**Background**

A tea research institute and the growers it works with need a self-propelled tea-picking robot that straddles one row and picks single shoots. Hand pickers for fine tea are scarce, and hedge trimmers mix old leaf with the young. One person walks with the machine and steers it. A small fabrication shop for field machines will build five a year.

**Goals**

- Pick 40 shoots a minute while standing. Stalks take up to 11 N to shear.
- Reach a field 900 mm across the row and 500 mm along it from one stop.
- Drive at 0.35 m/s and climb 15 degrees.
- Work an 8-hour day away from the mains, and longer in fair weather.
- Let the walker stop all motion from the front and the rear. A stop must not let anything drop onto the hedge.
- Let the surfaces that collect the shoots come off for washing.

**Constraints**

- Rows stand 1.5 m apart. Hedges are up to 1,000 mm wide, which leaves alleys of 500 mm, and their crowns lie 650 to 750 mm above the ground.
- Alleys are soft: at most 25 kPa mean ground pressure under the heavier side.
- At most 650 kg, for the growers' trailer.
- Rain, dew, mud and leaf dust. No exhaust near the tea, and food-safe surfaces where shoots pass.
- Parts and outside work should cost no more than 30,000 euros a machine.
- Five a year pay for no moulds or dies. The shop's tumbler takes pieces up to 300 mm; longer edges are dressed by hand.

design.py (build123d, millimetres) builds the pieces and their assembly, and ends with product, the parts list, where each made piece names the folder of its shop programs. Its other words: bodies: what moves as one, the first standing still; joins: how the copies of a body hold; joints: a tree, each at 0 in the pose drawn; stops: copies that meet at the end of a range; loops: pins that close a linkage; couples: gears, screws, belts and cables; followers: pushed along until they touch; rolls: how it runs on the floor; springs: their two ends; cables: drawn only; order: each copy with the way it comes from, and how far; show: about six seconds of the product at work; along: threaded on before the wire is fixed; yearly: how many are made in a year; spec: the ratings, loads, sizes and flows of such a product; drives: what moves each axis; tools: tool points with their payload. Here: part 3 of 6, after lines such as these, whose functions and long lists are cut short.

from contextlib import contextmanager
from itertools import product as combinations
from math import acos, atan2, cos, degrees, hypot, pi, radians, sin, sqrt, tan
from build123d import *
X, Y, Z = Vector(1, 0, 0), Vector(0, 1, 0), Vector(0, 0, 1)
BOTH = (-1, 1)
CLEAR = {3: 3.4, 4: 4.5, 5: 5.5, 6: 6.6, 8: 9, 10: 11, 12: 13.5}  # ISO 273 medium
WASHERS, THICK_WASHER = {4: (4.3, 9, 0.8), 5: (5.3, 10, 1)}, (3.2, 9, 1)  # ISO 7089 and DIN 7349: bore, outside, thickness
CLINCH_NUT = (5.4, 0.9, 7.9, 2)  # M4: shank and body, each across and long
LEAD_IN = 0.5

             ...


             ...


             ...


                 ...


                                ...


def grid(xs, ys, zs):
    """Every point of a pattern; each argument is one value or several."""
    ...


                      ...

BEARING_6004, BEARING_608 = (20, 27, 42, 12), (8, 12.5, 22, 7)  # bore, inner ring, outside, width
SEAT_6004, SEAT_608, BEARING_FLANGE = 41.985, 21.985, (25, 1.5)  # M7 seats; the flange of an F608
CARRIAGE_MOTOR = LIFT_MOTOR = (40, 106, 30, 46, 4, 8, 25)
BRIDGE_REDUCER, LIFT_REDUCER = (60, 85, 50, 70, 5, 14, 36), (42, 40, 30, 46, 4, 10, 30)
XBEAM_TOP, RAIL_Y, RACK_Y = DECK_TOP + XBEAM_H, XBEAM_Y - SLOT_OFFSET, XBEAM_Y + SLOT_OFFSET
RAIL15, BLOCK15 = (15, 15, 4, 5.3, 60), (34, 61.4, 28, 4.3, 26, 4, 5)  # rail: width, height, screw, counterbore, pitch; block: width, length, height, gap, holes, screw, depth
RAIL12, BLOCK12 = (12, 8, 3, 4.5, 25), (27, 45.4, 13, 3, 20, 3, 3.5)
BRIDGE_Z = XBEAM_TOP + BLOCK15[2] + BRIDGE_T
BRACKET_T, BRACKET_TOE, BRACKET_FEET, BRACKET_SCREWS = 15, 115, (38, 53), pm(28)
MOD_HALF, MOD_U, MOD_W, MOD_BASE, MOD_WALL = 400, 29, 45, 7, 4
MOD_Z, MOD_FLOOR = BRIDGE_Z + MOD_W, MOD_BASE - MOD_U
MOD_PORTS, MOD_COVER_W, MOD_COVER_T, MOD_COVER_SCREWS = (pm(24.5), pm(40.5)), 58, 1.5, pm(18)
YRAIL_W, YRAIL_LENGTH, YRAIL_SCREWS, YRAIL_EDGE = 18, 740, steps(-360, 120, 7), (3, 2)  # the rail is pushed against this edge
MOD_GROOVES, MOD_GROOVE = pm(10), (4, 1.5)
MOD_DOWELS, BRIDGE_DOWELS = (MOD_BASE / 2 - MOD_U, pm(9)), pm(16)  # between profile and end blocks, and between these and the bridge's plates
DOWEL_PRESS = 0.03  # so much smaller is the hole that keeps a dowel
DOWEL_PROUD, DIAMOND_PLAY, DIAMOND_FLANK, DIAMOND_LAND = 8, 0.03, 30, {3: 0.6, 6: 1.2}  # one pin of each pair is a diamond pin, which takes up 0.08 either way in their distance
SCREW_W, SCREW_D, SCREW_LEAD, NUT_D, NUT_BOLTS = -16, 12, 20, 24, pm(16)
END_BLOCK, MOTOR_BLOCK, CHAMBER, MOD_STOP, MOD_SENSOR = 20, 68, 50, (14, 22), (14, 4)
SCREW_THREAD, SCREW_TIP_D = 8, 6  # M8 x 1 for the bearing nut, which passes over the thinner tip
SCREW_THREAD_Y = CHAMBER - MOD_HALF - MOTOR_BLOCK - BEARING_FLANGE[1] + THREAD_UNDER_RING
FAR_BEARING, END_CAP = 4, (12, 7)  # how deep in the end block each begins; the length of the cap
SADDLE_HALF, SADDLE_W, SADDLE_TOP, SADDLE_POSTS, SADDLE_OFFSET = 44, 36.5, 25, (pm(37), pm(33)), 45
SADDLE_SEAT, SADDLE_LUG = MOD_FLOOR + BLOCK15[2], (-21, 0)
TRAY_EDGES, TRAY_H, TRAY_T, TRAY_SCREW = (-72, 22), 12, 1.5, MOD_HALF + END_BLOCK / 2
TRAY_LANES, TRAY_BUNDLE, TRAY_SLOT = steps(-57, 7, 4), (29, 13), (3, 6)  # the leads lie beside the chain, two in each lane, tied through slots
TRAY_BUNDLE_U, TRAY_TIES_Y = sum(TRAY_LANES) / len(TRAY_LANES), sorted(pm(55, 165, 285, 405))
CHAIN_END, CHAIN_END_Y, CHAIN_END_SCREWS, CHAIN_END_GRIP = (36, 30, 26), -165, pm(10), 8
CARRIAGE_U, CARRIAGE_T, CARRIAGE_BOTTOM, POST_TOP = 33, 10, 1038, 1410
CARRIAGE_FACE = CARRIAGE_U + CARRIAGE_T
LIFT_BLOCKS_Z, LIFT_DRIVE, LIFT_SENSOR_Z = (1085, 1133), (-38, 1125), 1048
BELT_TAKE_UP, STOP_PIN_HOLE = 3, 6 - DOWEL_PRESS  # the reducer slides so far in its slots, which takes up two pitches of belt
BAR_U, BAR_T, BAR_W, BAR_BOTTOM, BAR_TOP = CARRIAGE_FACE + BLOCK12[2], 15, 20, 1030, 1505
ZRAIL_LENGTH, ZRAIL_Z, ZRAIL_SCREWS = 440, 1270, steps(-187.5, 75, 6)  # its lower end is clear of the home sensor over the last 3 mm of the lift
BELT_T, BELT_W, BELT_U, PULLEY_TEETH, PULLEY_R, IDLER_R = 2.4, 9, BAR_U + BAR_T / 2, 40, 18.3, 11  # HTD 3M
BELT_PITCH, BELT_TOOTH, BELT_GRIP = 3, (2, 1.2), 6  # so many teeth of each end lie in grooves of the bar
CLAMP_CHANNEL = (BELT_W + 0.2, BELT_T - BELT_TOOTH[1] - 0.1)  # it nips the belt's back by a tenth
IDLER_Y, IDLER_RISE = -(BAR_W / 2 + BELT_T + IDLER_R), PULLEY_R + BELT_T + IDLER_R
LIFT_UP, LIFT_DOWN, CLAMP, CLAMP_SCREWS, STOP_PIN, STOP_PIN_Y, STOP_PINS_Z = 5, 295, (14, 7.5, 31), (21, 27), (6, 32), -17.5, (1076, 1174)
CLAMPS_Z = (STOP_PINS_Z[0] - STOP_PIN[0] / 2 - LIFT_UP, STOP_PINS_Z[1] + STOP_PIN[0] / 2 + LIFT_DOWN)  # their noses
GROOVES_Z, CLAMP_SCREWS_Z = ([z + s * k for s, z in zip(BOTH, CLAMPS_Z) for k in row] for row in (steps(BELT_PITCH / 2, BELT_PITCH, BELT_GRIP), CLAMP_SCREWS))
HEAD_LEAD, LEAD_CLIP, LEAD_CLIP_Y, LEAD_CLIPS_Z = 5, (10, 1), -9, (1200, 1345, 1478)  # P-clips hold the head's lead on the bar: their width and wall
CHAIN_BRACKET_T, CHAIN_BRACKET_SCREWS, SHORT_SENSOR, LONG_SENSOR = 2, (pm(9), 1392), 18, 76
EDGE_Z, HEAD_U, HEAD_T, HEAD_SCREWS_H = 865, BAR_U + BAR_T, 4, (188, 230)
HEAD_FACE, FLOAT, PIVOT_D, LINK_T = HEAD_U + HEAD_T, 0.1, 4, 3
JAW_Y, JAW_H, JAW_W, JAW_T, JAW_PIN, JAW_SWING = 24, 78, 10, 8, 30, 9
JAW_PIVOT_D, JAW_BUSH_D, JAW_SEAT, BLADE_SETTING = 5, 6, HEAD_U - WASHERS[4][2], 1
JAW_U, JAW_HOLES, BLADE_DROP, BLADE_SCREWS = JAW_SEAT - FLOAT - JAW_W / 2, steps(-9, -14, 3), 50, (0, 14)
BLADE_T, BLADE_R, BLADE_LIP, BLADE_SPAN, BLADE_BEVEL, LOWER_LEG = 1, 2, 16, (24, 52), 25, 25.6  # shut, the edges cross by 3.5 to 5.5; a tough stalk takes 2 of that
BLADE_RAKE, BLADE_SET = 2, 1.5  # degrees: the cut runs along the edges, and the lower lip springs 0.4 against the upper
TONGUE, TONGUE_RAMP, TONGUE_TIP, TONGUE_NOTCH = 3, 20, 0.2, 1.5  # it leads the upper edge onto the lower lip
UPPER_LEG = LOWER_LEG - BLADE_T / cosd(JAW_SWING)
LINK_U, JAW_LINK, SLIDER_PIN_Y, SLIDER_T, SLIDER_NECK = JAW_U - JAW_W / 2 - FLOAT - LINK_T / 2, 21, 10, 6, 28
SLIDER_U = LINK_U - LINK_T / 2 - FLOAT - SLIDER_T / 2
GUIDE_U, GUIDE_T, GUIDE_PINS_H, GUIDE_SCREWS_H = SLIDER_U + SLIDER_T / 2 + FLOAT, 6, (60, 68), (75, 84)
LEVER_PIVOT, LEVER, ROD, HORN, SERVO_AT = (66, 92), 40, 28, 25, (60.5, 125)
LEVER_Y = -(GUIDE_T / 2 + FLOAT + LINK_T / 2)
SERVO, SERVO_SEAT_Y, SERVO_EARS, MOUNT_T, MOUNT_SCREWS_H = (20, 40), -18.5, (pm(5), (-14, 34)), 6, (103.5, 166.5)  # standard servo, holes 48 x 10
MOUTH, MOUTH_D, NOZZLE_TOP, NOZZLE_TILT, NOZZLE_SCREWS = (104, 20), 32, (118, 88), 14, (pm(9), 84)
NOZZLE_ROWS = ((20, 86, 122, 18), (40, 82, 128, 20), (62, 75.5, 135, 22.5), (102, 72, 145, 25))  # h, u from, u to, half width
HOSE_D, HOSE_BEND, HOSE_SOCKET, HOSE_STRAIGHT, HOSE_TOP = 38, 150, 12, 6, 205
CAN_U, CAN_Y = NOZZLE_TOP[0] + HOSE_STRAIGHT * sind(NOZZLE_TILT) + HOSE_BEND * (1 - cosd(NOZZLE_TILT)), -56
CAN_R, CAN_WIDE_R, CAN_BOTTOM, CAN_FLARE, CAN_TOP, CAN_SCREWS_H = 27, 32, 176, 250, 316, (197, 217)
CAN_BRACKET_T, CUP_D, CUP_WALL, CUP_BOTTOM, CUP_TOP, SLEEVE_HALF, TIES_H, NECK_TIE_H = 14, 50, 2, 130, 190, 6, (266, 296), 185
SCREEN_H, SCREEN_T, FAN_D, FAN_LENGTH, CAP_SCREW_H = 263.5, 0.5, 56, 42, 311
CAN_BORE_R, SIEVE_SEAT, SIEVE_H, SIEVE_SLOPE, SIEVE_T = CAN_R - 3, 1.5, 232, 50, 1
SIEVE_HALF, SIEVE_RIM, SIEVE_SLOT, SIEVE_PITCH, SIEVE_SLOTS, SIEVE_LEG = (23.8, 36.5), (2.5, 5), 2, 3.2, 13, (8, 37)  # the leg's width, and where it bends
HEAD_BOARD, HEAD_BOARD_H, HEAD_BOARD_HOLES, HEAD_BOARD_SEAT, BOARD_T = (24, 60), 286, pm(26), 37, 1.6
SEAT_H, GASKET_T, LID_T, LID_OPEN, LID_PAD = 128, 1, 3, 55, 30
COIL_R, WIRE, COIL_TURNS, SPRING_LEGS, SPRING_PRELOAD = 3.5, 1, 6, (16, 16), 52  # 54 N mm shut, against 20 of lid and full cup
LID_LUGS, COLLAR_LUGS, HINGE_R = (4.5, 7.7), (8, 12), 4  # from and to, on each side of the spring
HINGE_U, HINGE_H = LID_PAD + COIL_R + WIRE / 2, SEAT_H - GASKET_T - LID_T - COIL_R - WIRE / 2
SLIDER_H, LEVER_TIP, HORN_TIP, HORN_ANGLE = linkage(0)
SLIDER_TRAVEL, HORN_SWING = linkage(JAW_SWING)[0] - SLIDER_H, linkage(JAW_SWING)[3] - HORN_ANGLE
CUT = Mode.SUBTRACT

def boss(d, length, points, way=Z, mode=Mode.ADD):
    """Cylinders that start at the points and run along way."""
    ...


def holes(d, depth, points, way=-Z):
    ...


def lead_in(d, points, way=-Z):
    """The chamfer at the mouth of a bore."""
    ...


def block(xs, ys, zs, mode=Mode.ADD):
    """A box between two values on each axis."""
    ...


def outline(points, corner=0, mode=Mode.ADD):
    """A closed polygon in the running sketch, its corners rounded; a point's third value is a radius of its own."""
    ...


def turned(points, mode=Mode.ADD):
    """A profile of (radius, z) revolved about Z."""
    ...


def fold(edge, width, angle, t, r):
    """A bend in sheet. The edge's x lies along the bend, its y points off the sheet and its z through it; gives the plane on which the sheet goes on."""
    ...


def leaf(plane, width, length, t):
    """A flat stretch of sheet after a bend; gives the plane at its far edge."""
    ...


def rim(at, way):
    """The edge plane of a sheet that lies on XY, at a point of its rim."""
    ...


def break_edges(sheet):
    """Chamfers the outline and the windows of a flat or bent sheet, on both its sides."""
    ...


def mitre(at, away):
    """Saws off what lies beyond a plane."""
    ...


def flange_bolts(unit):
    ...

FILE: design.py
# ======== Y axis: x is u, z is w
def make_module_profile():
    lip = SADDLE_W + 0.5
    half = [(-MOD_U, MOD_W), (MOD_U, MOD_W), (MOD_U, lip), (20, lip), (17, MOD_W - MOD_WALL), (-17, MOD_W - MOD_WALL), (-20, lip), (MOD_FLOOR, lip)]
    with BuildPart() as profile:
        with BuildSketch(Plane.XZ):
            outline([*half, *[(u, -w) for u, w in reversed(half)]], 0.5)
            with Locations((MOD_FLOOR, YRAIL_W - RAIL15[0] / 2)):
                Rectangle(*YRAIL_EDGE, align=(Align.MIN, Align.MAX))
            with Locations(*[(u, -MOD_W) for u in MOD_GROOVES]):
                Rectangle(MOD_GROOVE[0], 2 * MOD_GROOVE[1], mode=CUT)
        extrude(amount=MOD_HALF, both=True)
        holes(4, MOD_BASE, grid(MOD_FLOOR, YRAIL_SCREWS, YRAIL_W), -X)
        holes(CLEAR[5], MOD_BASE, grid(MOD_FLOOR, pm(RAIL_Y), BRACKET_SCREWS), -X)
        holes(4, MOD_WALL, grid(CHAIN_END_SCREWS, pm(CHAIN_END_Y), MOD_W))
        for s in BOTH:
            holes(4, 16, grid(MOD_PORTS[0], s * MOD_HALF, MOD_PORTS[1]), Y * -s)
            holes(3 - DOWEL_PRESS, 10, grid(MOD_DOWELS[0], s * MOD_HALF, MOD_DOWELS[1]), Y * -s)
    return profile.part


def make_module_cover(broken=True):
    with BuildPart() as cover:
        with BuildSketch(Plane.YZ):
            RectangleRounded(2 * (MOD_HALF + END_BLOCK), MOD_COVER_W, 2)
        extrude(amount=MOD_COVER_T / 2, both=True)
        holes(CLEAR[4], MOD_COVER_T, grid(MOD_COVER_T / 2, pm(TRAY_SCREW), MOD_COVER_SCREWS), -X)
        if broken:
            break_edges(cover)
    return cover.part


def module_end(length):
    """y = 0 meets the profile, and the block runs toward -y."""
    block(pm(MOD_U), (-length, 0), pm(MOD_W))
    holes(CLEAR[4], length, grid(MOD_PORTS[0], 0, MOD_PORTS[1]), -Y)
    holes(4, 11, [(0, -END_BLOCK / 2, MOD_W)])
    holes(6, 12, grid(BRIDGE_DOWELS, -END_BLOCK / 2, -MOD_W), Z)
    for s in BOTH:
        holes(4, 10, grid(s * MOD_U, -END_BLOCK / 2, MOD_COVER_SCREWS), X * -s)


def make_end_block():
    with BuildPart() as end:
        module_end(END_BLOCK)
        holes(3, END_BLOCK, grid(-MOD_DOWELS[0], 0, MOD_DOWELS[1]), -Y)
        holes(BEARING_608[2], END_BLOCK, [(0, 0, SCREW_W)], -Y)  # H7: the bearing floats as the module warms
        lead_in(BEARING_608[2], [(0, 0, SCREW_W)], -Y)
        lead_in(BEARING_608[2], [(0, -END_BLOCK, SCREW_W)], Y)
        for (u, w), thread in ((MOD_STOP, 5), (MOD_SENSOR, 8)):
            holes(thread, END_BLOCK, [(-u, 0, w)], -Y)
    return end.part


def make_motor_block():
    """Symmetric, so that it serves both arms."""
    with BuildPart() as end:
        module_end(MOTOR_BLOCK)
        holes(3, 12, grid(pm(MOD_DOWELS[0]), 0, MOD_DOWELS[1]), -Y)
        holes(SEAT_608, MOTOR_BLOCK, [(0, 0, SCREW_W)], -Y)  # one bore for two flanged bearings, back to back
        lead_in(SEAT_608, [(0, 0, SCREW_W)], -Y)
        holes(CARRIAGE_MOTOR[2], CHAMBER, [(0, -MOTOR_BLOCK, SCREW_W)], Y)
        lead_in(CARRIAGE_MOTOR[2], [(0, -MOTOR_BLOCK, SCREW_W)], Y)
        holes(4, 12, [(u, -MOTOR_BLOCK, SCREW_W + w) for u, w in flange_bolts(CARRIAGE_MOTOR)], Y)
        holes(5, 13, grid(pm(MOD_STOP[0]), 0, MOD_STOP[1]), -Y)
        holes(6, 2 * MOD_U, grid(MOD_U, [k - MOTOR_BLOCK for k in (16, 36)], SCREW_W + 7), -X)  # a key reaches the coupling here
    return end.part


def make_saddle():
    wing, post = MOD_COVER_W / 2 + 0.5, SADDLE_POSTS[0][1] - 7
    with BuildPart() as saddle:
        block((SADDLE_LUG[0], CARRIAGE_U), pm(SADDLE_HALF), pm(SADDLE_W))
        block((SADDLE_LUG[0], SADDLE_SEAT), pm(SADDLE_HALF), (SADDLE_LUG[1], SADDLE_W), CUT)  # seat of the guide block
        block((SADDLE_TOP, CARRIAGE_U), pm(SADDLE_HALF), pm(wing), CUT)  # the cover passes here
        block((SADDLE_TOP, CARRIAGE_U), pm(post), pm(SADDLE_W), CUT)
        holes(NUT_D, 2 * SADDLE_HALF, [(0, -SADDLE_HALF, SCREW_W)], Y)
        lead_in(NUT_D, [(0, -SADDLE_HALF, SCREW_W)], Y)
        holes(4, 14, grid(NUT_BOLTS, -SADDLE_HALF, SCREW_W), Y)
        seats = grid(SADDLE_TOP, pm(BLOCK15[4] / 2), [YRAIL_W + w for w in pm(BLOCK15[4] / 2)])
        holes(CLEAR[4], SADDLE_TOP - SADDLE_SEAT, seats, -X)
        holes(8, SADDLE_TOP - SADDLE_SEAT - 12, seats, -X)
        holes(4, 14, grid(CARRIAGE_U, *SADDLE_POSTS), -X)
    return saddle.part


def make_ball_screw():
    """Along Z, from the middle of the module; the driven end is at -z."""
    r, journal, end = SCREW_D / 2, BEARING_608[0] / 2, MOD_HALF + MOTOR_BLOCK - 27
    shoulder, tight = BEARING_FLANGE[1] - MOD_HALF, journal + 0.004  # k5 at the far end
    tip, neck, far = SCREW_TIP_D / 2, SCREW_THREAD_Y - SCREW_THREAD, MOD_HALF + 13
    with BuildPart() as screw:
        turned([(0, -end), (tip - LEAD_IN, -end), (tip, LEAD_IN - end), (tip, neck), (journal - LEAD_IN, neck), (journal, neck + LEAD_IN),
                (journal, shoulder), (r, shoulder), (r, MOD_HALF + FAR_BEARING), (tight, MOD_HALF + FAR_BEARING), (tight, far - LEAD_IN), (tight - LEAD_IN, far), (0, far)])
    return screw.part


def make_ball_nut():
    with BuildPart() as nut:
        with BuildSketch():
            Circle(20.5)
            Rectangle(42, 30, mode=Mode.INTERSECT)
        extrude(amount=10)
        boss(NUT_D - 0.06, 40, [(0, 0, 0)], -Z)
        holes(SCREW_D + 0.06, 50, [(0, 0, 10)])
        holes(CLEAR[4], 10, grid(NUT_BOLTS, 0, 10))
    return nut.part


def make_end_cap():
    r, long = BEARING_608[2] / 2, END_CAP[1]
    with BuildPart() as cap:
        turned([(r - 2, 0), (r - LEAD_IN, 0), (r, LEAD_IN), (r, long), (0, long), (0, long - 2), (r - 2, long - 2)])
    return cap.part


def make_bearing_spacer():
    """Between the inner rings, so that the nut's force doesn't pass through the balls; ground to suit its block and bearings, for 0.01 to 0.03 of end float."""
    return tube_ring(BEARING_608[0] + 0.1, 12, MOTOR_BLOCK - CHAMBER - 2 * (BEARING_608[3] - BEARING_FLANGE[1]))


def make_bearing_nut():
    with BuildPart() as nut:
        with BuildSketch(Plane.XY.offset(1)):
            RegularPolygon(NUTS[8][0] / 2, 6, major_radius=False)
        extrude(amount=5)
        boss(12.4, 1, [(0, 0, 0)])
        holes(8, 6, [(0, 0, 6)])
    return nut.part


def make_coupling():
    with BuildPart() as coupling:
        turned([(0, 0), (12.5, 0), (12.5, 10), (11, 10), (11, 20), (12.5, 20), (12.5, 30), (0, 30)])
        holes(CARRIAGE_MOTOR[5], 15, [(0, 0, 0)], Z)
        holes(SCREW_TIP_D, 15, [(0, 0, 30)])
    return coupling.part


def make_chain_tray(broken=True):
    """The chain runs on x = 0, and the leads beside it; alike at both ends, so that it serves both arms."""
    t, long, (outer, inner) = TRAY_T, 2 * (MOD_HALF + END_BLOCK), TRAY_EDGES
    with BuildPart() as channel:
        block((outer + 2 * t, inner - 2 * t), pm(long / 2), (0, t))
        for edge, way in ((inner, X), (outer, -X)):
            leaf(fold(rim(X * edge - way * 2 * t, way), long, 90, t, t), long, TRAY_H - 2 * t, t)
        holes(CLEAR[4], t, grid(0, pm(TRAY_SCREW), 0) + grid(CHAIN_END_SCREWS, pm(CHAIN_END_Y), 0), Z)
        with BuildSketch():
            with Locations(*grid([TRAY_BUNDLE_U + u for u in pm((TRAY_BUNDLE[0] + 1) / 2)], TRAY_TIES_Y, 0)):
                RectangleRounded(*TRAY_SLOT, 0.5)
        extrude(amount=t, mode=CUT)
        if broken:
            break_edges(channel)
    return channel.part


def make_chain_end():
    with BuildPart() as end:
        with BuildSketch():
            RectangleRounded(*CHAIN_END[:2], 2)
        extrude(amount=CHAIN_END[2])
        holes(CLEAR[4], CHAIN_END[2], grid(CHAIN_END_SCREWS, 0, 0), Z)
        holes(8, CHAIN_END[2], grid(CHAIN_END_SCREWS, 0, CHAIN_END_GRIP), Z)
    return end.part


# ======== Z axis
def make_carriage_plate(broken=True):
    """y is measured from the lift bar and z from the floor."""
    front, face = -SADDLE_OFFSET - SADDLE_HALF - 2, CARRIAGE_T / 2
    with BuildPart() as plate:
        with BuildSketch(Plane.YZ):
            outline([(16, CARRIAGE_BOTTOM), (16, POST_TOP), (-18, POST_TOP), (-18, MOD_Z + MOD_W + 30), (-48, MOD_Z + MOD_W), (front, MOD_Z + MOD_W), (front, BRIDGE_Z), (-64, LIFT_DRIVE[1] - 28), (-18, CARRIAGE_BOTTOM)], 6)
            with Locations(LIFT_DRIVE):
                SlotCenterToCenter(BELT_TAKE_UP, LIFT_REDUCER[2] + 0.6, mode=CUT)
                with Locations(*flange_bolts(LIFT_REDUCER)):
                    SlotCenterToCenter(BELT_TAKE_UP, CLEAR[4], mode=CUT)
        extrude(amount=face, both=True)
        holes(CLEAR[4], CARRIAGE_T, grid(face, [y - SADDLE_OFFSET for y in SADDLE_POSTS[0]], [MOD_Z + w for w in SADDLE_POSTS[1]]), -X)
        holes(CLEAR[3], CARRIAGE_T, grid(face, pm(BLOCK12[4] / 2), [z + k for z in LIFT_BLOCKS_Z for k in pm(BLOCK12[4] / 2)]), -X)
        holes(6, CARRIAGE_T, grid(face, IDLER_Y, [LIFT_DRIVE[1] + k for k in pm(IDLER_RISE)]), -X)
        holes(STOP_PIN_HOLE, CARRIAGE_T, grid(face, STOP_PIN_Y, STOP_PINS_Z), -X)
        holes(4, CARRIAGE_T, grid(face, *CHAIN_BRACKET_SCREWS), -X)
        holes(8, CARRIAGE_T, [(face, 0, LIFT_SENSOR_Z)], -X)
        if broken:
            break_edges(plate)
    return plate.part


def make_chain_bracket():
    """Its upright leg lies on XY with the screws on y = 0; the chain's end lies on the other."""
    t, high = CHAIN_BRACKET_T, POST_TOP - CHAIN_BRACKET_SCREWS[1]
    with BuildPart() as bracket:
        block(pm(17), (-8, high - 2 * t), (0, t))
        leaf(fold(rim((0, high - 2 * t, 0), Y), 34, 90, t, t), 34, 50, t)
        holes(CLEAR[4], t, grid(CHAIN_BRACKET_SCREWS[0], 0, 0), Z)
        holes(CLEAR[4], t, grid(0, high, [CARRIAGE_U + u for u in CHAIN_END_SCREWS]), -Y)
    return bracket.part


def make_lift_bar():
    """z is measured from the floor; rail and head plate may lie on either side, so that it serves both arms."""
    (wide, deep), side = BELT_TOOTH, -BAR_T / 2
    with BuildPart() as bar:
        block(pm(BAR_T / 2), pm(BAR_W / 2), (BAR_BOTTOM, BAR_TOP))
        holes(3, BAR_T, grid(side, 0, [ZRAIL_Z + z for z in ZRAIL_SCREWS]), X)
        holes(4, BAR_T, grid(side, 0, [EDGE_Z + h for h in HEAD_SCREWS_H]), X)
        holes(4, BAR_T, grid(side, 0, LEAD_CLIPS_Z), X)
        holes(3, 10, grid(0, -BAR_W / 2, CLAMP_SCREWS_Z), Y)
        with Locations(*grid(0, -BAR_W / 2, GROOVES_Z)):
            Box(BAR_T, 2 * deep, wide, mode=CUT)
    return bar.part


def make_belt_clamp():
    """Its lips are screwed hard on the bar, at y = 0, beyond the belt's end; its nose, from z = 0, keeps the teeth in their grooves."""
    wide, thick, long = CLAMP
    with BuildPart() as clamp:
        block(pm(wide / 2), (-thick, 0), (0, long))
        block(pm(CLAMP_CHANNEL[0] / 2), (-CLAMP_CHANNEL[1], 0), (0, long), CUT)
        holes(CLEAR[3], thick, grid(0, 0, CLAMP_SCREWS), -Y)
    return clamp.part


def make_lift_belt():
    """The open belt, where it lies on the bar and travels with it. Its origin is on the bar's axis, level with the pulley."""
    (wide, deep), face = BELT_TOOTH, -BAR_W / 2
    span = lambda beyond: [z + s * beyond - LIFT_DRIVE[1] for s, z in zip(BOTH, CLAMPS_Z)]
    with BuildPart() as belt:
        block(pm(BELT_W / 2), (face - BELT_T, face), span(-BELT_PITCH))
        block(pm(BELT_W / 2), (face - BELT_T + deep, face), span(BELT_GRIP * BELT_PITCH - 0.5))
        with Locations(*grid(0, face, [z - LIFT_DRIVE[1] for z in GROOVES_Z])):
            Box(BELT_W, 2 * deep - 0.1, wide - 0.1)
    return belt.part


def make_belt_loop():
    """The same belt, where it leaves the bar between the idlers to wrap the pulley; this bight stays with the carriage."""
    y = LIFT_DRIVE[0]
    with BuildPart() as loop:
        with BuildSketch(Plane.YZ):
            with Locations((y, 0)):
                Circle(PULLEY_R + BELT_T)
            outline([(y, -PULLEY_R - BELT_T), (IDLER_Y, -PULLEY_R - BELT_T), (IDLER_Y, PULLEY_R + BELT_T), (y, PULLEY_R + BELT_T)])
            outline([(IDLER_Y, -IDLER_RISE + 4), (-BAR_W / 2 - BELT_T, -IDLER_RISE + 4), (-BAR_W / 2 - BELT_T, IDLER_RISE - 4), (IDLER_Y, IDLER_RISE - 4)])
            with Locations(*[(IDLER_Y, z) for z in pm(IDLER_RISE)]):
                Circle(IDLER_R, mode=CUT)
            with BuildLine(mode=Mode.PRIVATE) as inside:
                ThreePointArc((y, PULLEY_R), (y - PULLEY_R, 0), (y, -PULLEY_R))
                for s in BOTH:
                    Line((y, s * PULLEY_R), (IDLER_Y, s * PULLEY_R))
                    TangentArc((IDLER_Y, s * PULLEY_R), (-BAR_W / 2, s * IDLER_RISE), tangent=(1, 0))
                Line((-BAR_W / 2, -IDLER_RISE), (-BAR_W / 2, IDLER_RISE))
            make_face(inside.edges(), mode=CUT)
        extrude(amount=BELT_W / 2, both=True)
    return loop.part


def make_pulley():
    """z = 0 in the middle of the belt; the hub is toward +z."""
    half = BELT_W / 2 + 0.5
    with BuildPart() as pulley:
        turned([(5, -half - 1), (21, -half - 1), (21, -half), (PULLEY_R, -half), (PULLEY_R, half), (21, half), (21, half + 1), (12, half + 1), (12, 16), (5, 16)])
        holes(4, 8, [(12, 0, 11)], -X)
    return pulley.part


def make_idler_stud():
    """z = 0 on the carriage plate."""
    middle = BELT_U - CARRIAGE_FACE
    with BuildPart() as stud:
        turned([(0, -9), (3, -9), (3, 0), (6, 0), (6, middle - 5.1), (4, middle - 5.1), (4, middle + 5.1), (6, middle + 5.1), (6, middle + 6.5), (0, middle + 6.5)])
    return stud.part


def make_idler_roller():
    with BuildPart() as roller:
        turned([(4.03, -5), (IDLER_R - 0.5, -5), (IDLER_R, -4.5), (IDLER_R, 4.5), (IDLER_R - 0.5, 5), (4.03, 5)])
    return roller.part


# ======== Picking head: x is u and z is h, unless a piece turns about an origin of its own
def make_head_plate():
    face = HEAD_T / 2
    with BuildPart() as plate:
        with BuildSketch(Plane.YZ):
            outline([(-31, 69), (31, 69), (31, 92), (22, 102), (22, 165), (12, 178), (12, 238), (-12, 238), (-24, 226), (CAN_Y - 10, 226), (CAN_Y - 10, 188), (-29, 178), (-29, 98), (-31, 94)], 3)
            with Locations(*[(y, h) for y in (-9, 10) for h in (114, 135, 156)]):
                Circle(6.5, mode=CUT)
            with Locations((-22, 204)):
                SlotOverall(28, 14, rotation=90, mode=CUT)
        extrude(amount=face, both=True)
        holes(CLEAR[4], HEAD_T, grid(face, 0, HEAD_SCREWS_H), -X)
        plain = grid(face, SERVO_SEAT_Y - MOUNT_T / 2, MOUNT_SCREWS_H) + grid(face, 0, GUIDE_SCREWS_H) + grid(face, *NOZZLE_SCREWS) + grid(face, CAN_Y, CAN_SCREWS_H)
        holes(CLEAR[3], HEAD_T, plain, -X)
        holes(4, HEAD_T, grid(face, pm(JAW_Y), JAW_H), -X)
    return plate.part


def make_servo_mount():
    u, h = SERVO_AT
    low, high, back = MOUNT_SCREWS_H[0] - 4.5, MOUNT_SCREWS_H[1] + 4.5, u - SERVO[0] / 2 - 0.5
    with BuildPart() as mount:
        with BuildSketch(Plane.XZ):
            outline([(back - 5, low), (HEAD_U, low), (HEAD_U, h - 10.5), (back, h - 10.5), (back, h + 30.5), (HEAD_U, h + 30.5), (HEAD_U, high), (back - 5, high)], 1)
        extrude(amount=MOUNT_T / 2, both=True)
        holes(3, MOUNT_T, grid([u + k for k in SERVO_EARS[0]], MOUNT_T / 2, [h + k for k in SERVO_EARS[1]]), -Y)
        holes(3, 10, grid(HEAD_U, 0, MOUNT_SCREWS_H), -X)
    return mount.part


def make_cutter_servo():
    """The shaft lies along Y, and y = 0 under the ears."""
    with BuildPart() as servo:
        with BuildSketch(Plane.XZ.offset(27)):
            with Locations((0, 10)):
                RectangleRounded(*SERVO, 1.5)
        extrude(amount=-37)
        block(pm(9.5), (0, 2.5), (-17.5, 37.5))
        boss(13, 1.5, [(0, 10, 0)], Y)
        holes(6.06, 8, [(0, 11.5, 0)], -Y)
        holes(CLEAR[3], 2.5, grid(SERVO_EARS[0], 0, SERVO_EARS[1]), Y)
    return servo.part


def bar_link(length, wide):
    """A flat link along +x between two eyes."""
    with BuildSketch() as sketch:
        SlotCenterPoint((length / 2, 0), (length, 0), wide)
    extrude(sketch.sketch, LINK_T / 2, both=True)

def make_servo_horn():
    """The servo's shaft with its aluminium arm; the shaft points to -z."""
    with BuildPart() as horn:
        bar_link(HORN, 8)
        boss(12, LINK_T, [(0, 0, -LINK_T / 2)])
        boss(6, LEVER_Y - SERVO_SEAT_Y - 4, [(0, 0, 0)], -Z)
        holes(3, LINK_T, [(HORN, 0, LINK_T / 2)])
    return horn.part


def plain_link(length):
    with BuildPart() as link:
        bar_link(length, 7.5)
        holes(PIVOT_D, LINK_T, grid((0, length), 0, LINK_T / 2))
    return link.part


def make_rod(): return plain_link(ROD)
def make_jaw_link(): return plain_link(JAW_LINK)


def make_lever():
    with BuildPart() as lever:
        bar_link(LEVER, 8)
        holes(PIVOT_D, LINK_T, [(0, 0, LINK_T / 2)])
        holes(3, LINK_T, [(LEVER, 0, LINK_T / 2)])
        with BuildSketch():
            with Locations((LEVER_PIVOT[0] - SLIDER_U + 0.3, 0)):
                SlotCenterToCenter(1.6, PIVOT_D)
        extrude(amount=LINK_T, both=True, mode=CUT)
    return lever.part


def make_slider_guide():
    with BuildPart() as guide:
        with BuildSketch(Plane.XZ):
            outline([(GUIDE_U, GUIDE_PINS_H[0] - 5), (HEAD_U - 2, GUIDE_PINS_H[0] - 5), (HEAD_U, 66), (HEAD_U, LEVER_PIVOT[1] + 5), (GUIDE_U, LEVER_PIVOT[1] + 5)], 1)
        extrude(amount=GUIDE_T / 2, both=True)
        holes(3, 8, grid(GUIDE_U, 0, GUIDE_PINS_H), X)
        holes(3, 9, grid(HEAD_U, 0, GUIDE_SCREWS_H), -X)
        holes(3, GUIDE_T, [(LEVER_PIVOT[0], GUIDE_T / 2, LEVER_PIVOT[1])], -Y)
    return guide.part


def make_slider():
    """z = 0 at the links' pins."""
    low, high, neck = GUIDE_PINS_H[0] - SLIDER_TRAVEL - SLIDER_H, GUIDE_PINS_H[1] - SLIDER_H, GUIDE_T / 2
    half = [(7, -13), (15, 0), (8, 11), (neck, 11, 3.5), (neck, SLIDER_NECK + 4)]
    with BuildPart() as slider:
        with BuildSketch(Plane.YZ):
            outline([*half, *[(-y, *rest) for y, *rest in reversed(half)]], 2)
            with Locations((0, (low + high) / 2)):
                SlotCenterToCenter(high - low, PIVOT_D, rotation=90, mode=CUT)
        extrude(amount=SLIDER_T / 2, both=True)
        holes(3, SLIDER_T, grid(SLIDER_T / 2, pm(SLIDER_PIN_Y), 0), -X)
        holes(3, GUIDE_T, [(0, neck, SLIDER_NECK)], -Y)
    return slider.part


def make_jaw():
    """Its pivot lies along X, through the origin."""
    half, toe = JAW_W / 2, BLADE_SCREWS[1] + 4.5
    with BuildPart() as jaw:
        with BuildSketch(Plane.XZ):
            outline([(-half, 5), (-half, -BLADE_DROP - 6), (toe, -BLADE_DROP - 6), (toe, 6 - BLADE_DROP), (half, 6 - BLADE_DROP, 3.5), (half, 5)], 1)
        extrude(amount=JAW_T / 2, both=True)
        holes(6, JAW_T, grid(0, JAW_T / 2, JAW_HOLES), -Y)
        holes(3, JAW_T, grid(BLADE_SCREWS, JAW_T / 2, -BLADE_DROP), -Y)
        holes(JAW_BUSH_D, JAW_W, [(half, 0, 0)], -X)
        holes(3, JAW_W, [(half, 0, -JAW_PIN)], -X)
    return jaw.part


def make_jaw_bush():
    return tube_ring(JAW_PIVOT_D, JAW_BUSH_D + 0.04, JAW_W)


def blade_edge(hand, x):
    """A point of the raked cutting edge."""
    return hand * x, BLADE_LIP + (BLADE_SPAN[1] - x) * tand(BLADE_RAKE)


def blade_bevels(hand):
    """What is ground: the edge from end to end with the metal on its left, its height, and the angle at which the face rises from it."""
    a, b = BLADE_SPAN
    if hand < 0:
        return [(blade_edge(hand, a - 1), blade_edge(hand, b + 1), 0, BLADE_BEVEL)]
    notch, tip = a + TONGUE + TONGUE_NOTCH / 2, blade_edge(hand, a)[1] + TONGUE
    return [(blade_edge(hand, b + 1), blade_edge(hand, notch), BLADE_T, -BLADE_BEVEL), ((notch, tip), (a - 1, tip), TONGUE_TIP, TONGUE_RAMP)]


def blade(leg, hand, ground=True):
    """Its lip lies on XY with the edge toward +y; x = 0 at the first screw. hand: the way along x in which it reaches under the nozzle, +1 on the lower blade."""
    a, b = BLADE_SPAN
    middle, wide, heel, root = (a + b) / 2, b - a, blade_edge(hand, a)[1], a + TONGUE + TONGUE_NOTCH
    tongue = [blade_edge(hand, root), (root, heel - TONGUE), (a + TONGUE, heel - TONGUE), (a + TONGUE, heel + TONGUE), (a, heel + TONGUE)]
    with BuildPart() as knife:
        with BuildSketch():
            outline([(hand * a, 0), (hand * b, 0), blade_edge(hand, b), *(tongue if hand > 0 else [blade_edge(hand, a)])])
        extrude(amount=BLADE_T)
        cheek = fold(rim((hand * middle, 0, 0), -Y), wide, 90 - JAW_SWING, BLADE_T, BLADE_R)
        at = lambda x, s: (hand * (middle - x), s)
        with BuildSketch(cheek):
            outline([at(a, 0), at(b, 0), at(b + 4, leg - 5), at(22, leg + 5), at(-5, leg + 5), at(-5, leg - 5), at(a + 2, leg - 12)])
            with Locations(*[at(x, 12) for x in steps(a + 8, 4, 5)]):
                SlotOverall(12, 1.2, rotation=90, mode=CUT)  # air slits
            with Locations(*[at(x, leg) for x in BLADE_SCREWS]):
                SlotCenterToCenter(BLADE_SETTING, CLEAR[3], rotation=90, mode=CUT)  # the lips are set on each other here
        extrude(amount=BLADE_T)
        for start, end, z, angle in blade_bevels(hand) if ground else []:
            along, back = Vector(end) - Vector(start), BLADE_T if angle > 0 else 0
            with BuildSketch(Plane(Vector(start), x_dir=Z.cross(along), z_dir=along)):
                outline([(0, z), (0, back), ((back - z) / tand(angle), back)])
            extrude(amount=along.length, mode=CUT)
    return knife.part


def make_lower_blade(): return blade(LOWER_LEG, 1)
def make_upper_blade(): return blade(UPPER_LEG, -1)


def shoulder_screw(grip, length, shoulder=PIVOT_D, play=0.05):
    """z = 0 at the shoulder's foot; the thread is one size under the shoulder."""
    top, r, thread, head = grip + 2 * FLOAT, (shoulder - play) / 2, (shoulder - 1) / 2, shoulder - 0.75
    with BuildPart() as screw:
        turned([(0, -length), (thread, -length), (thread, 0), (r, 0), (r, top), (head, top), (head, top + 2.2), (head - 0.3, top + 2.5), (0, top + 2.5)])
        hex_socket(shoulder / 2, top + 2.5, 1.6)
    return screw.part


def make_link_pin(): return shoulder_screw(LINK_T, LINK_T)
def make_slider_pin(): return shoulder_screw(SLIDER_T, 5)
def make_jaw_pin(): return shoulder_screw(JAW_W, 10, JAW_PIVOT_D, 0.03)


NOZZLE_AXIS = Vector(sind(NOZZLE_TILT), 0, cosd(NOZZLE_TILT))
NOZZLE_RIM = Vector(NOZZLE_TOP[0], 0, NOZZLE_TOP[1])


def make_nozzle():
    socket = NOZZLE_RIM - NOZZLE_AXIS * HOSE_SOCKET
    with BuildPart() as nozzle:
        for h, near, far, half in NOZZLE_ROWS:
            with BuildSketch(Plane.XY.offset(h)):
                with Locations(((near + far) / 2, 0)):
                    Ellipse((far - near) / 2 + 0.01, half)
        loft()
        with BuildSketch(Plane.YZ.offset(HEAD_FACE)):
            with Locations((0, 81)):
                RectangleRounded(28, 26, 3)  # pad on the head plate
        extrude(amount=18)
        mitre((HEAD_FACE, 0, 0), -X)
        mitre(NOZZLE_RIM, NOZZLE_AXIS)
        for plane in (Plane((MOUTH[0], 0, MOUTH[1])), Plane(socket, x_dir=(NOZZLE_AXIS.Z, 0, -NOZZLE_AXIS.X), z_dir=NOZZLE_AXIS)):
            with BuildSketch(plane):
                Circle(MOUTH_D / 2)
        loft(mode=CUT)
        holes(HOSE_D, HOSE_SOCKET + 1, [socket], NOZZLE_AXIS)
        holes(2.4, 11, grid(HEAD_FACE, *NOZZLE_SCREWS), X)
        holes(6.5, 3.5, grid(HEAD_FACE, 0, GUIDE_SCREWS_H), X)
    return nozzle.part


def make_hose():
    start, bend = NOZZLE_RIM - NOZZLE_AXIS * HOSE_SOCKET, NOZZLE_RIM + NOZZLE_AXIS * HOSE_STRAIGHT
    upright = Vector(CAN_U, 0, bend.Z + HOSE_BEND * sind(NOZZLE_TILT))
    with BuildPart() as hose:
        with BuildLine():
            Line(start, bend)
            TangentArc(bend, upright, tangent=NOZZLE_AXIS)
            Line(upright, (CAN_U, 0, HOSE_TOP))
        with BuildSketch(Plane(start, z_dir=NOZZLE_AXIS)):
            Circle(HOSE_D / 2)
            Circle(MOUTH_D / 2, mode=CUT)
        sweep()
    return hose.part


CAN_PAD = CAN_U - HEAD_FACE - CAN_BRACKET_T


SIEVE_UP = Vector(0, -sind(SIEVE_SLOPE), cosd(SIEVE_SLOPE))
SIEVE_PLANE = Plane(Z * SIEVE_H - SIEVE_UP * SIEVE_T / 2, x_dir=X, z_dir=SIEVE_UP)  # its underside, in the canister


def make_sieve():
    """Slopes from over the inlet down to the far wall: the shoots slide along its slots into the cup, and the air leaves upward.
    Its leg stands on the cup's rim, so that it comes out for washing when the cup is taken off."""
    t, (a, b), (wide, bend) = SIEVE_T, SIEVE_HALF, SIEVE_LEG
    edge = lambda angle: (a * cosd(angle), b * sind(angle))
    with BuildPart() as sieve:
        with BuildSketch():
            with BuildLine():
                for angle in steps(15, 30, 12):
                    ThreePointArc(edge(angle), edge(angle + 15), edge(angle + 30))
            make_face()
            Rectangle(wide, bend, align=(Align.CENTER, Align.MAX))
            for x in steps((1 - SIEVE_SLOTS) * SIEVE_PITCH / 2, SIEVE_PITCH, SIEVE_SLOTS):
                with Locations((x, 0)):
                    SlotOverall(2 * round((b - SIEVE_RIM[1]) * sqrt(1 - (x / (a - SIEVE_RIM[0])) ** 2)), SIEVE_SLOT, rotation=90, mode=CUT)
        extrude(amount=t)
        leg = fold(rim((0, -bend, 0), -Y), wide, SIEVE_SLOPE - 90, t, t)
        leaf(leg, wide, SIEVE_PLANE.from_local_coords(leg.origin).Z - CUP_TOP, t)
    return sieve.part


def sieve_room():
    """The bore up to the sieve's slanted seat, with a groove that clocks its leg."""
    with BuildPart(mode=Mode.PRIVATE) as room:
        boss(CUP_D + 0.3, CAN_TOP, [(0, 0, 0)])
        block(pm(SIEVE_LEG[0] / 2 + 0.3), (-CAN_R, 0), (0, CAN_TOP), Mode.INTERSECT)
        boss(2 * CAN_BORE_R, CAN_TOP, [(0, 0, 0)])
        mitre(SIEVE_PLANE.origin + SIEVE_UP * (SIEVE_T + FLOAT), SIEVE_UP)
    return room.part


def canister(hand):
    """About its own axis; the hose enters from +y, and the pad faces away from hand."""
    bore, wide, elbow = CAN_BORE_R - SIEVE_SEAT, FAN_D / 2 + 0.2, 24
    with BuildPart() as can:
        turned([(0, CAN_BOTTOM), (CAN_R, CAN_BOTTOM), (CAN_R, CAN_FLARE), (CAN_WIDE_R, CAN_FLARE + 9), (CAN_WIDE_R, CAN_TOP), (0, CAN_TOP)])
        with BuildLine() as way:
            ThreePointArc((0, -CAN_Y, HOSE_TOP), (0, -CAN_Y - elbow * (1 - cosd(45)), HOSE_TOP + elbow * sind(45)), (0, -CAN_Y - elbow, HOSE_TOP + elbow))
            Line((0, -CAN_Y - elbow, HOSE_TOP + elbow), (0, 8, HOSE_TOP + elbow))
        with BuildSketch(Plane((0, -CAN_Y, HOSE_TOP))):
            Circle(HOSE_D / 2)
        sweep(path=way.wire())
        boss(HOSE_D + 6, HOSE_SOCKET + 3, [(0, -CAN_Y, HOSE_TOP + 3)], -Z)
        block(pm(2), (0, -CAN_Y - HOSE_D / 2), (HOSE_TOP - 8, HOSE_TOP + 12))
        block((0, -hand * CAN_PAD), pm(8), (CUP_TOP, CAN_SCREWS_H[1] + 7))
        boss(7, HEAD_BOARD_SEAT, grid(0, 0, [HEAD_BOARD_H + k for k in HEAD_BOARD_HOLES]), -Y)
        with BuildSketch(Plane((0, -CAN_Y, HOSE_TOP))):
            Circle(MOUTH_D / 2)
        sweep(path=way.wire(), mode=CUT)
        holes(HOSE_D, HOSE_SOCKET, [(0, -CAN_Y, HOSE_TOP)])
        turned([(0, CAN_BOTTOM), (CUP_D / 2 + 0.15, CAN_BOTTOM), (CUP_D / 2 + 0.15, CUP_TOP), (bore, CUP_TOP), (bore, SCREEN_H), (wide, SCREEN_H), (wide, CAN_TOP), (0, CAN_TOP)], CUT)
        add(sieve_room(), mode=CUT)
        holes(2.4, 9, grid(-hand * CAN_PAD, 0, CAN_SCREWS_H), X * hand)
        holes(1.8, 7, grid(0, -HEAD_BOARD_SEAT, [HEAD_BOARD_H + k for k in HEAD_BOARD_HOLES]), Y)
        holes(3.2, 2 * CAN_WIDE_R, [(CAN_WIDE_R, 0, CAP_SCREW_H)], -X)
    return can.part


def make_left_canister():
    return canister(1)


def make_right_canister():
    with BuildPart() as can:
        add(mirror(canister(1), Plane.YZ, mode=Mode.PRIVATE))
    return can.part


def make_canister_bracket():
    """x = 0 on the head plate; its lower end cradles the cup."""
    axis = CAN_U - HEAD_FACE
    with BuildPart() as bracket:
        block((0, CAN_BRACKET_T), pm(20), (143, 226))
        block((CAN_BRACKET_T, axis - 19), pm(20), (143, CAN_BOTTOM - SLEEVE_HALF - 1))
        holes(CUP_D + 0.4, CAN_BOTTOM, [(axis, 0, 0)], Z)
        for h in (146, 167):
            block((0, 8), pm(17), (h, h + 18), CUT)
            for z in steps(h + 3, 4, 4):
                block((6, 8), pm(17), (z - 0.75, z + 0.75))
        holes(CLEAR[3], CAN_BRACKET_T, grid(0, 0, CAN_SCREWS_H), X)
    return bracket.part


def tube_ring(inside, outside, high):
    with BuildPart() as band:
        turned([(inside / 2, 0), (outside / 2, 0), (outside / 2, high), (inside / 2, high)])
    return band.part


def make_cup(): return tube_ring(CUP_D - 2 * CUP_WALL, CUP_D, CUP_TOP - CUP_BOTTOM)
def make_gasket(): return tube_ring(CUP_D - 6, CUP_D + 4, GASKET_T)


def round_tie(r):
    with BuildPart() as tie:
        turned([(r, 0), (r + 1, 0), (r + 1, 3), (r, 3)])
        block(pm(2.5), (r + 0.2, r + 5), (-0.5, 3.5))
    return tie.part


def make_cable_tie(): return round_tie(CAN_WIDE_R)
def make_neck_tie(): return round_tie(CAN_R)


def make_hose_clip():
    """z = 0 at the step between the cup's and the canister's diameter."""
    with BuildPart() as clip:
        h = SLEEVE_HALF
        turned([(CUP_D / 2, 0), (CUP_D / 2, -h), (CAN_R + 2, -h), (CAN_R + 2, -2), (CAN_R + 1, -2), (CAN_R + 1, 2), (CAN_R + 2, 2), (CAN_R + 2, h), (CAN_R, h), (CAN_R, 0)])
        boss(5, 16, grid(CAN_R + 3.5, -8, pm(h - 2.5)), Y)
    return clip.part


def make_screen():
    with BuildPart() as screen:
        with BuildSketch():
            Circle(FAN_D / 2)
            for y in steps(-21, 3, 15):
                with Locations((0, y)):
                    SlotOverall(2 * sqrt(23.5 ** 2 - y ** 2), 1.8, mode=CUT)
        extrude(amount=SCREEN_T)
    return screen.part


def make_fan():
    with BuildPart() as fan:
        turned([(25.5, 0), (FAN_D / 2, 0), (FAN_D / 2, FAN_LENGTH), (25.5, FAN_LENGTH)])
        boss(24, 24, [(0, 0, FAN_LENGTH)], -Z)
        with PolarLocations(18, 3), Locations((0, 0, FAN_LENGTH - 8)):
            Box(16, 1.5, 16)
        holes(3.06, 16, [(0, 0, FAN_LENGTH - 24)], Z)
    return fan.part


def make_fan_rotor():
    with BuildPart() as rotor:
        turned([(0, 2), (8, 3), (12, 7), (12, FAN_LENGTH - 24.1), (1.5, FAN_LENGTH - 24.1), (1.5, FAN_LENGTH - 9), (0, FAN_LENGTH - 9)])
        with PolarLocations(17.5, 7), Locations(Location((0, 0, 12), (40, 0, 0))):
            Box(13, 12, 1)
    return rotor.part


def make_fan_cap():
    foot = SCREEN_H + SCREEN_T + FAN_LENGTH
    with BuildPart() as cap:
        turned([(22, foot), (FAN_D / 2 - LEAD_IN, foot), (FAN_D / 2, foot + LEAD_IN), (FAN_D / 2, CAN_TOP), (CAN_WIDE_R, CAN_TOP), (CAN_WIDE_R, CAN_TOP + 2), (CAN_WIDE_R - 1, CAN_TOP + 3), (22, CAN_TOP + 3)])
        for y in steps(-15, 7.5, 5):
            block(pm(23 if abs(y) < 10 else 19), (y - 0.8, y + 0.8), (CAN_TOP, CAN_TOP + 3))  # grille
        holes(2.4, FAN_D, [(FAN_D / 2, 0, CAP_SCREW_H)], -X)
    return cap.part


def make_head_board():
    with BuildPart() as board:
        with BuildSketch():
            RectangleRounded(*HEAD_BOARD, 2)
        extrude(amount=BOARD_T)
        holes(2.2, BOARD_T, grid(0, HEAD_BOARD_HOLES, 0), Z)
    return board.part


def make_cup_collar():
    r = CUP_D / 2
    with BuildPart() as collar:
        turned([(r - 2, SEAT_H), (r + 3, SEAT_H), (r + 3, CUP_BOTTOM + 10), (r + 0.1 + LEAD_IN, CUP_BOTTOM + 10), (r + 0.1, CUP_BOTTOM + 10 - LEAD_IN), (r + 0.1, CUP_BOTTOM), (r - 2, CUP_BOTTOM)])
        block((r + 1, LID_PAD), pm(COLLAR_LUGS[1]), (SEAT_H, CUP_BOTTOM + 10))  # the spring's leg bears here
        for y in (-COLLAR_LUGS[0], COLLAR_LUGS[1]):
            with BuildSketch(Plane.XZ.offset(-y)):
                outline([(HINGE_U - 4, HINGE_H), (HINGE_U + 4, HINGE_H), (HINGE_U + 4, SEAT_H + 2), (LID_PAD, CUP_BOTTOM + 8), (HINGE_U - 4, CUP_BOTTOM + 8)])
                with Locations((HINGE_U, HINGE_H)):
                    Circle(HINGE_R)
            extrude(amount=COLLAR_LUGS[1] - COLLAR_LUGS[0])
        holes(3.2, 2 * COLLAR_LUGS[1], [(HINGE_U, COLLAR_LUGS[1], HINGE_H)], -Y)
    return collar.part


def make_lid():
    top = SEAT_H - GASKET_T
    with BuildPart() as lid:
        turned([(0, top - LID_T), (CUP_D / 2 + 1.5, top - LID_T), (CUP_D / 2 + 2.5, top - LID_T + 1), (CUP_D / 2 + 2.5, top), (0, top)])
        for y in (-LID_LUGS[0], LID_LUGS[1]):
            with BuildSketch(Plane.XZ.offset(-y)):
                outline([(22, top - 1), (22, top - LID_T), (HINGE_U - 1.5, HINGE_H - 6), (HINGE_U + 1.5, HINGE_H - 6), (HINGE_U + 1.5, HINGE_H), (HINGE_U, HINGE_H + 4), (HINGE_U - 4, top - 1)])
                with Locations((HINGE_U, HINGE_H)):
                    Circle(HINGE_R)
            extrude(amount=LID_LUGS[1] - LID_LUGS[0])
        block((HINGE_U - 1.5, HINGE_U + 1.5), pm(LID_LUGS[1]), (HINGE_H - 25, HINGE_H - COIL_R - WIRE))  # trip tab
        holes(3.4, 2 * LID_LUGS[1], [(HINGE_U, LID_LUGS[1], HINGE_H)], -Y)
    return lid.part


COIL_PITCH = WIRE + 0.05
COIL_LENGTH = COIL_PITCH * (COIL_TURNS + 0.75)


def make_lid_spring():
    """Its coil lies along Y, shown as a plain ring; one leg lies under the lid and the other on the collar."""
    with BuildPart() as spring:
        boss(2 * COIL_R + WIRE, COIL_LENGTH + WIRE, [(0, -(COIL_LENGTH + WIRE) / 2, 0)], Y)
        holes(2 * COIL_R - WIRE, 2 * COIL_LENGTH, [(0, -COIL_LENGTH, 0)], Y)
        boss(WIRE - 0.01, SPRING_LEGS[0], [(0, -COIL_LENGTH / 2, COIL_R)], -X)
        boss(WIRE - 0.01, SPRING_LEGS[1], [(-COIL_R, COIL_LENGTH / 2, 0)], Z)
    return spring.part


# ======== Standard parts
CAP_HEADS = {3: (5.5, 2.5), 4: (7, 3), 5: (8.5, 4), 6: (10, 5), 8: (13, 6), 10: (16, 8), 12: (18, 10)}  # head, key
BUTTON_HEADS = {3: (5.7, 1.65, 2), 4: (7.6, 2.2, 2.5), 5: (9.5, 2.75, 3), 6: (10.5, 3.3, 4), 8: (14, 4.4, 5)}  # head, height, key
PAN_HEADS = {2.2: (4.2, 1.8), 2.9: (5.5, 2.4), 3.9: (7.4, 3.2)}
NUTS = {3: (5.5, 2.4), 4: (7, 3.2), 5: (8, 4.7), 8: (13, 6.8), 12: (18, 10.8)}  # across flats, height


def hex_socket(key, top, depth):
    with BuildSketch(Plane.XY.offset(top)) as socket:
        RegularPolygon(key / 2, 6, major_radius=False)
    extrude(socket.sketch, -depth, mode=CUT)


def make_fastener(name):
    """A screw, nut, washer or pin by its name in the standards."""
    kind, size = name.split()
    d, length = (*map(float, size.lstrip("M").split("x")), 0)[:2]
    r, tip = d / 2, min(0.12 * d, 0.6)
    shank = [(0, -length), (r - tip, -length), (r, tip - length), (r, 0)]
    with BuildPart() as fastener:
        if kind == "ISO4762":
            head, key = CAP_HEADS[d]
            turned([*shank, (head / 2, 0), (head / 2, 0.9 * d), (head / 2 - 0.1 * d, d), (0, d)])
            hex_socket(key, d, 0.55 * d)
        elif kind == "ISO7380":
            head, high, key = BUTTON_HEADS[d]
            turned([*shank, (head / 2, 0), (head / 2, 0.15 * high), (0.45 * head, 0.45 * high), (0.65 * key, high), (0, high)])
            hex_socket(key, high, 0.6 * high)
        elif kind == "TAPPING":
            head, high = PAN_HEADS[d]
            turned([(0, -length), (0.2 * r, -length), (r, 0.8 * d - length), (r, 0), (head / 2, 0), (head / 2, 0.6 * high), (0.33 * head, high), (0, high)])
            for angle in (0, 90):
                with Locations(Location((0, 0, high), (0, 0, angle))):
                    Box(0.5 * head, 0.2 * d, high, mode=CUT)
        elif kind == "ISO4026":
            turned([*shank, (0, 0)])
            hex_socket(r, 0, r)
        elif kind == "ISO4017":
            turned([*shank, (0, 0)])
            with BuildSketch():
                RegularPolygon(NUTS[d][0] / 2, 6, major_radius=False)
            extrude(amount=0.66 * d)
        elif kind == "ISO2338":
            turned([(0, 0), (r - tip, 0), (r, tip), (r, length - tip), (r - tip, length), (0, length)])
        elif kind == "CLINCH":
            neck, sunk, outside, high = CLINCH_NUT
            turned([(r, -sunk), (neck / 2, -sunk), (neck / 2, 0), (outside / 2, 0), (outside / 2, high), (r, high)])
        elif kind == "ISO7089":
            bore, outside, thick = WASHERS[d]
            turned([(bore / 2, 0), (outside / 2, 0), (outside / 2, thick), (bore / 2, thick)])
        else:
            across, high = (NUTS[d][0], d / 2) if kind == "ISO4035" else NUTS[d]
            with BuildSketch():
                RegularPolygon(across / 2, 6, major_radius=False)
            extrude(amount=high)
            if kind == "ISO10511":
                boss(0.94 * across, max(1.5, 0.3 * d), [(0, 0, high)])
            holes(d, 2 * high, [(0, 0, 0)], Z)
    return fastener.part


def diamond_pin(d, length):
    """Its round shank is pressed in from z = 0. Its head bears on two lands, toward +y and -y, and is free along x."""
    r, head, tip, shank, land = d / 2, (d - DIAMOND_PLAY) / 2, d / 10, length - DOWEL_PROUD, DIAMOND_LAND[d] / 2
    apex = sqrt(head ** 2 - land ** 2) + land / tand(DIAMOND_FLANK)
    waist = apex * tand(DIAMOND_FLANK)
    with BuildPart() as pin:
        turned([(0, 0), (r - tip, 0), (r, tip), (r, shank), (head, shank), (head, length - LEAD_IN), (head - LEAD_IN, length), (0, length)])
        with BuildSketch(Plane.XY.offset(shank)):
            Circle(d)
            outline([(waist, 0), (0, apex), (-waist, 0), (0, -apex)], mode=CUT)
        extrude(amount=DOWEL_PROUD, mode=CUT)
    return pin.part


def make_small_diamond_pin(): return diamond_pin(3, 16)
def make_diamond_pin(): return diamond_pin(6, 20)


def make_inner_ring(bearing):
    return tube_ring(bearing[0], bearing[1], bearing[3])


def make_thick_washer():
    return tube_ring(*THICK_WASHER)


def make_flanged_outer_ring():
    (_, inner, outside, wide), (flange, thick) = BEARING_608, BEARING_FLANGE
    with BuildPart() as race:
        turned([(inner / 2 + 0.03, 0), (outside / 2, 0), (outside / 2, wide - thick), (flange / 2, wide - thick), (flange / 2, wide), (inner / 2 + 0.03, wide)])
    return race.part


def make_outer_ring(bearing):
    return tube_ring(bearing[1] + 0.06, bearing[2], bearing[3])


# ======== Where each copy lies, on which body, and at which step it is fitted
# Screws in tapped metal get medium thread-locking compound. Ball bearings are sealed (2RS), with C3 play.
places, bodies, fasteners = {}, {"frame": []}, {}
joins, joints, stops, loops, couples, followers, drives, springs, tools, order = [], [], [], [], [], [], [], [], [], []
groups, benches = [], [order]
SIDE = {-1: "left", 1: "right"}
FASTENER_NAMES = {"ISO4762": "Cap screw", "ISO7380": "Button screw", "TAPPING": "Tapping screw", "ISO4026": "Set screw", "ISO4017": "Hexagon bolt", "ISO4032": "Nut", "ISO4035": "Thin nut", "ISO7089": "Washer", "CLINCH": "Clinch nut", "ISO10511": "Lock nut", "ISO2338": "Dowel"}


def site(at, z=Z, x=None):
    return Plane(Vector(at), x_dir=x, z_dir=z).location


def copies(piece, sites, body="frame"):
    known = places.setdefault(piece, [])
    first = len(known) + 1
    known += [Location(Vector(s)) if not isinstance(s, Location) else s for s in (sites if isinstance(sites, list) else [sites])]
    names = [f"{piece}-{k}" for k in range(first, len(known) + 1)]
    bodies.setdefault(body, []).extend(names)
    return names


def step(names, way=None, travel=40, **more):
    benches[-1].append({"put": names, **({"from": way, "travel": travel} if way is not None and benches[-1] and "path" not in more else {}), **more})
    return names


def put(piece, at, way=Z, travel=40, body="frame", **more):
    """Fits one copy, or several that don't touch; gives the name, or the names."""
    names = step(copies(piece, at, body), way, travel, **more)
    return names if isinstance(at, list) else names[0]


def put_unit(parts, way, travel):
    """Fits the parts of one bought unit together: (piece, place, body) each."""
    return step([copies(*part)[0] for part in parts], way, travel)


def fasten(standard, points, way, body="frame", travel=None, **more):
    """Standard screws or nuts that bear at the points, and come from way."""
    kind, size = standard.split()
    piece = f"{FASTENER_NAMES[kind]} {size}"
    fasteners[piece] = standard
    length = float(size.partition("x")[2] or 10)
    return put(piece, [site(p, way) for p in points], way, travel or length + 3, body, **more)


def join(how, *pairs):
    joins.extend([a, b, how] for a, b in pairs)


@contextmanager
def bench(name, way=Z, travel=100, **more):
    """What is built aside and then fitted as one."""
    benches.append([])
    yield
    built = benches.pop()
    groups.append({"group": name, "steps": built})
    step(["@" + name], way, travel, **more)


def joint(name, kind, on, at, axis, span=None, moves=None, **more):
    joints.append({"name": name, "type": kind, "on": on, "moves": moves or name, "at": Vector(at), "axis": axis, **({"range": sorted(span)} if span else {}), **more})


def on(place, points):
    """Points of a piece, where they lie in the robot."""
    return [(place * Location(Vector(p))).position for p in points]


def fit_motor(name, unit, place, body, rotor, screw):
    """A servo motor on its seat; gives its case and its rotor."""
    way = Plane(place).z_dir
    parts = put_unit([(f"{name} motor", place, body), (f"{name} rotor", place, rotor)], way, unit[6] + 5)
    fasten(screw, on(place, level(flange_bolts(unit), unit[4] + 1)), way, body)
    joint(rotor, "hinge", body, place.position, way)
    return parts


def fit_dowels(standard, diamond, points, way, holder, body):
    """A dowel and a diamond pin, pressed into one piece; the diamond's lands stand across the line between the two."""
    first, second = points
    pins = [*fasten(standard, [first], way, body), put(diamond, site(second, way, second - first), way, 25, body)]
    join("press", *[(pin, holder) for pin in pins])


def fit_bearing(size, place, way, inner_body, outer_body):
    return put_unit([(f"Bearing {size} inner ring", place, inner_body), (f"Bearing {size} outer ring", place, outer_body)], way, 60)
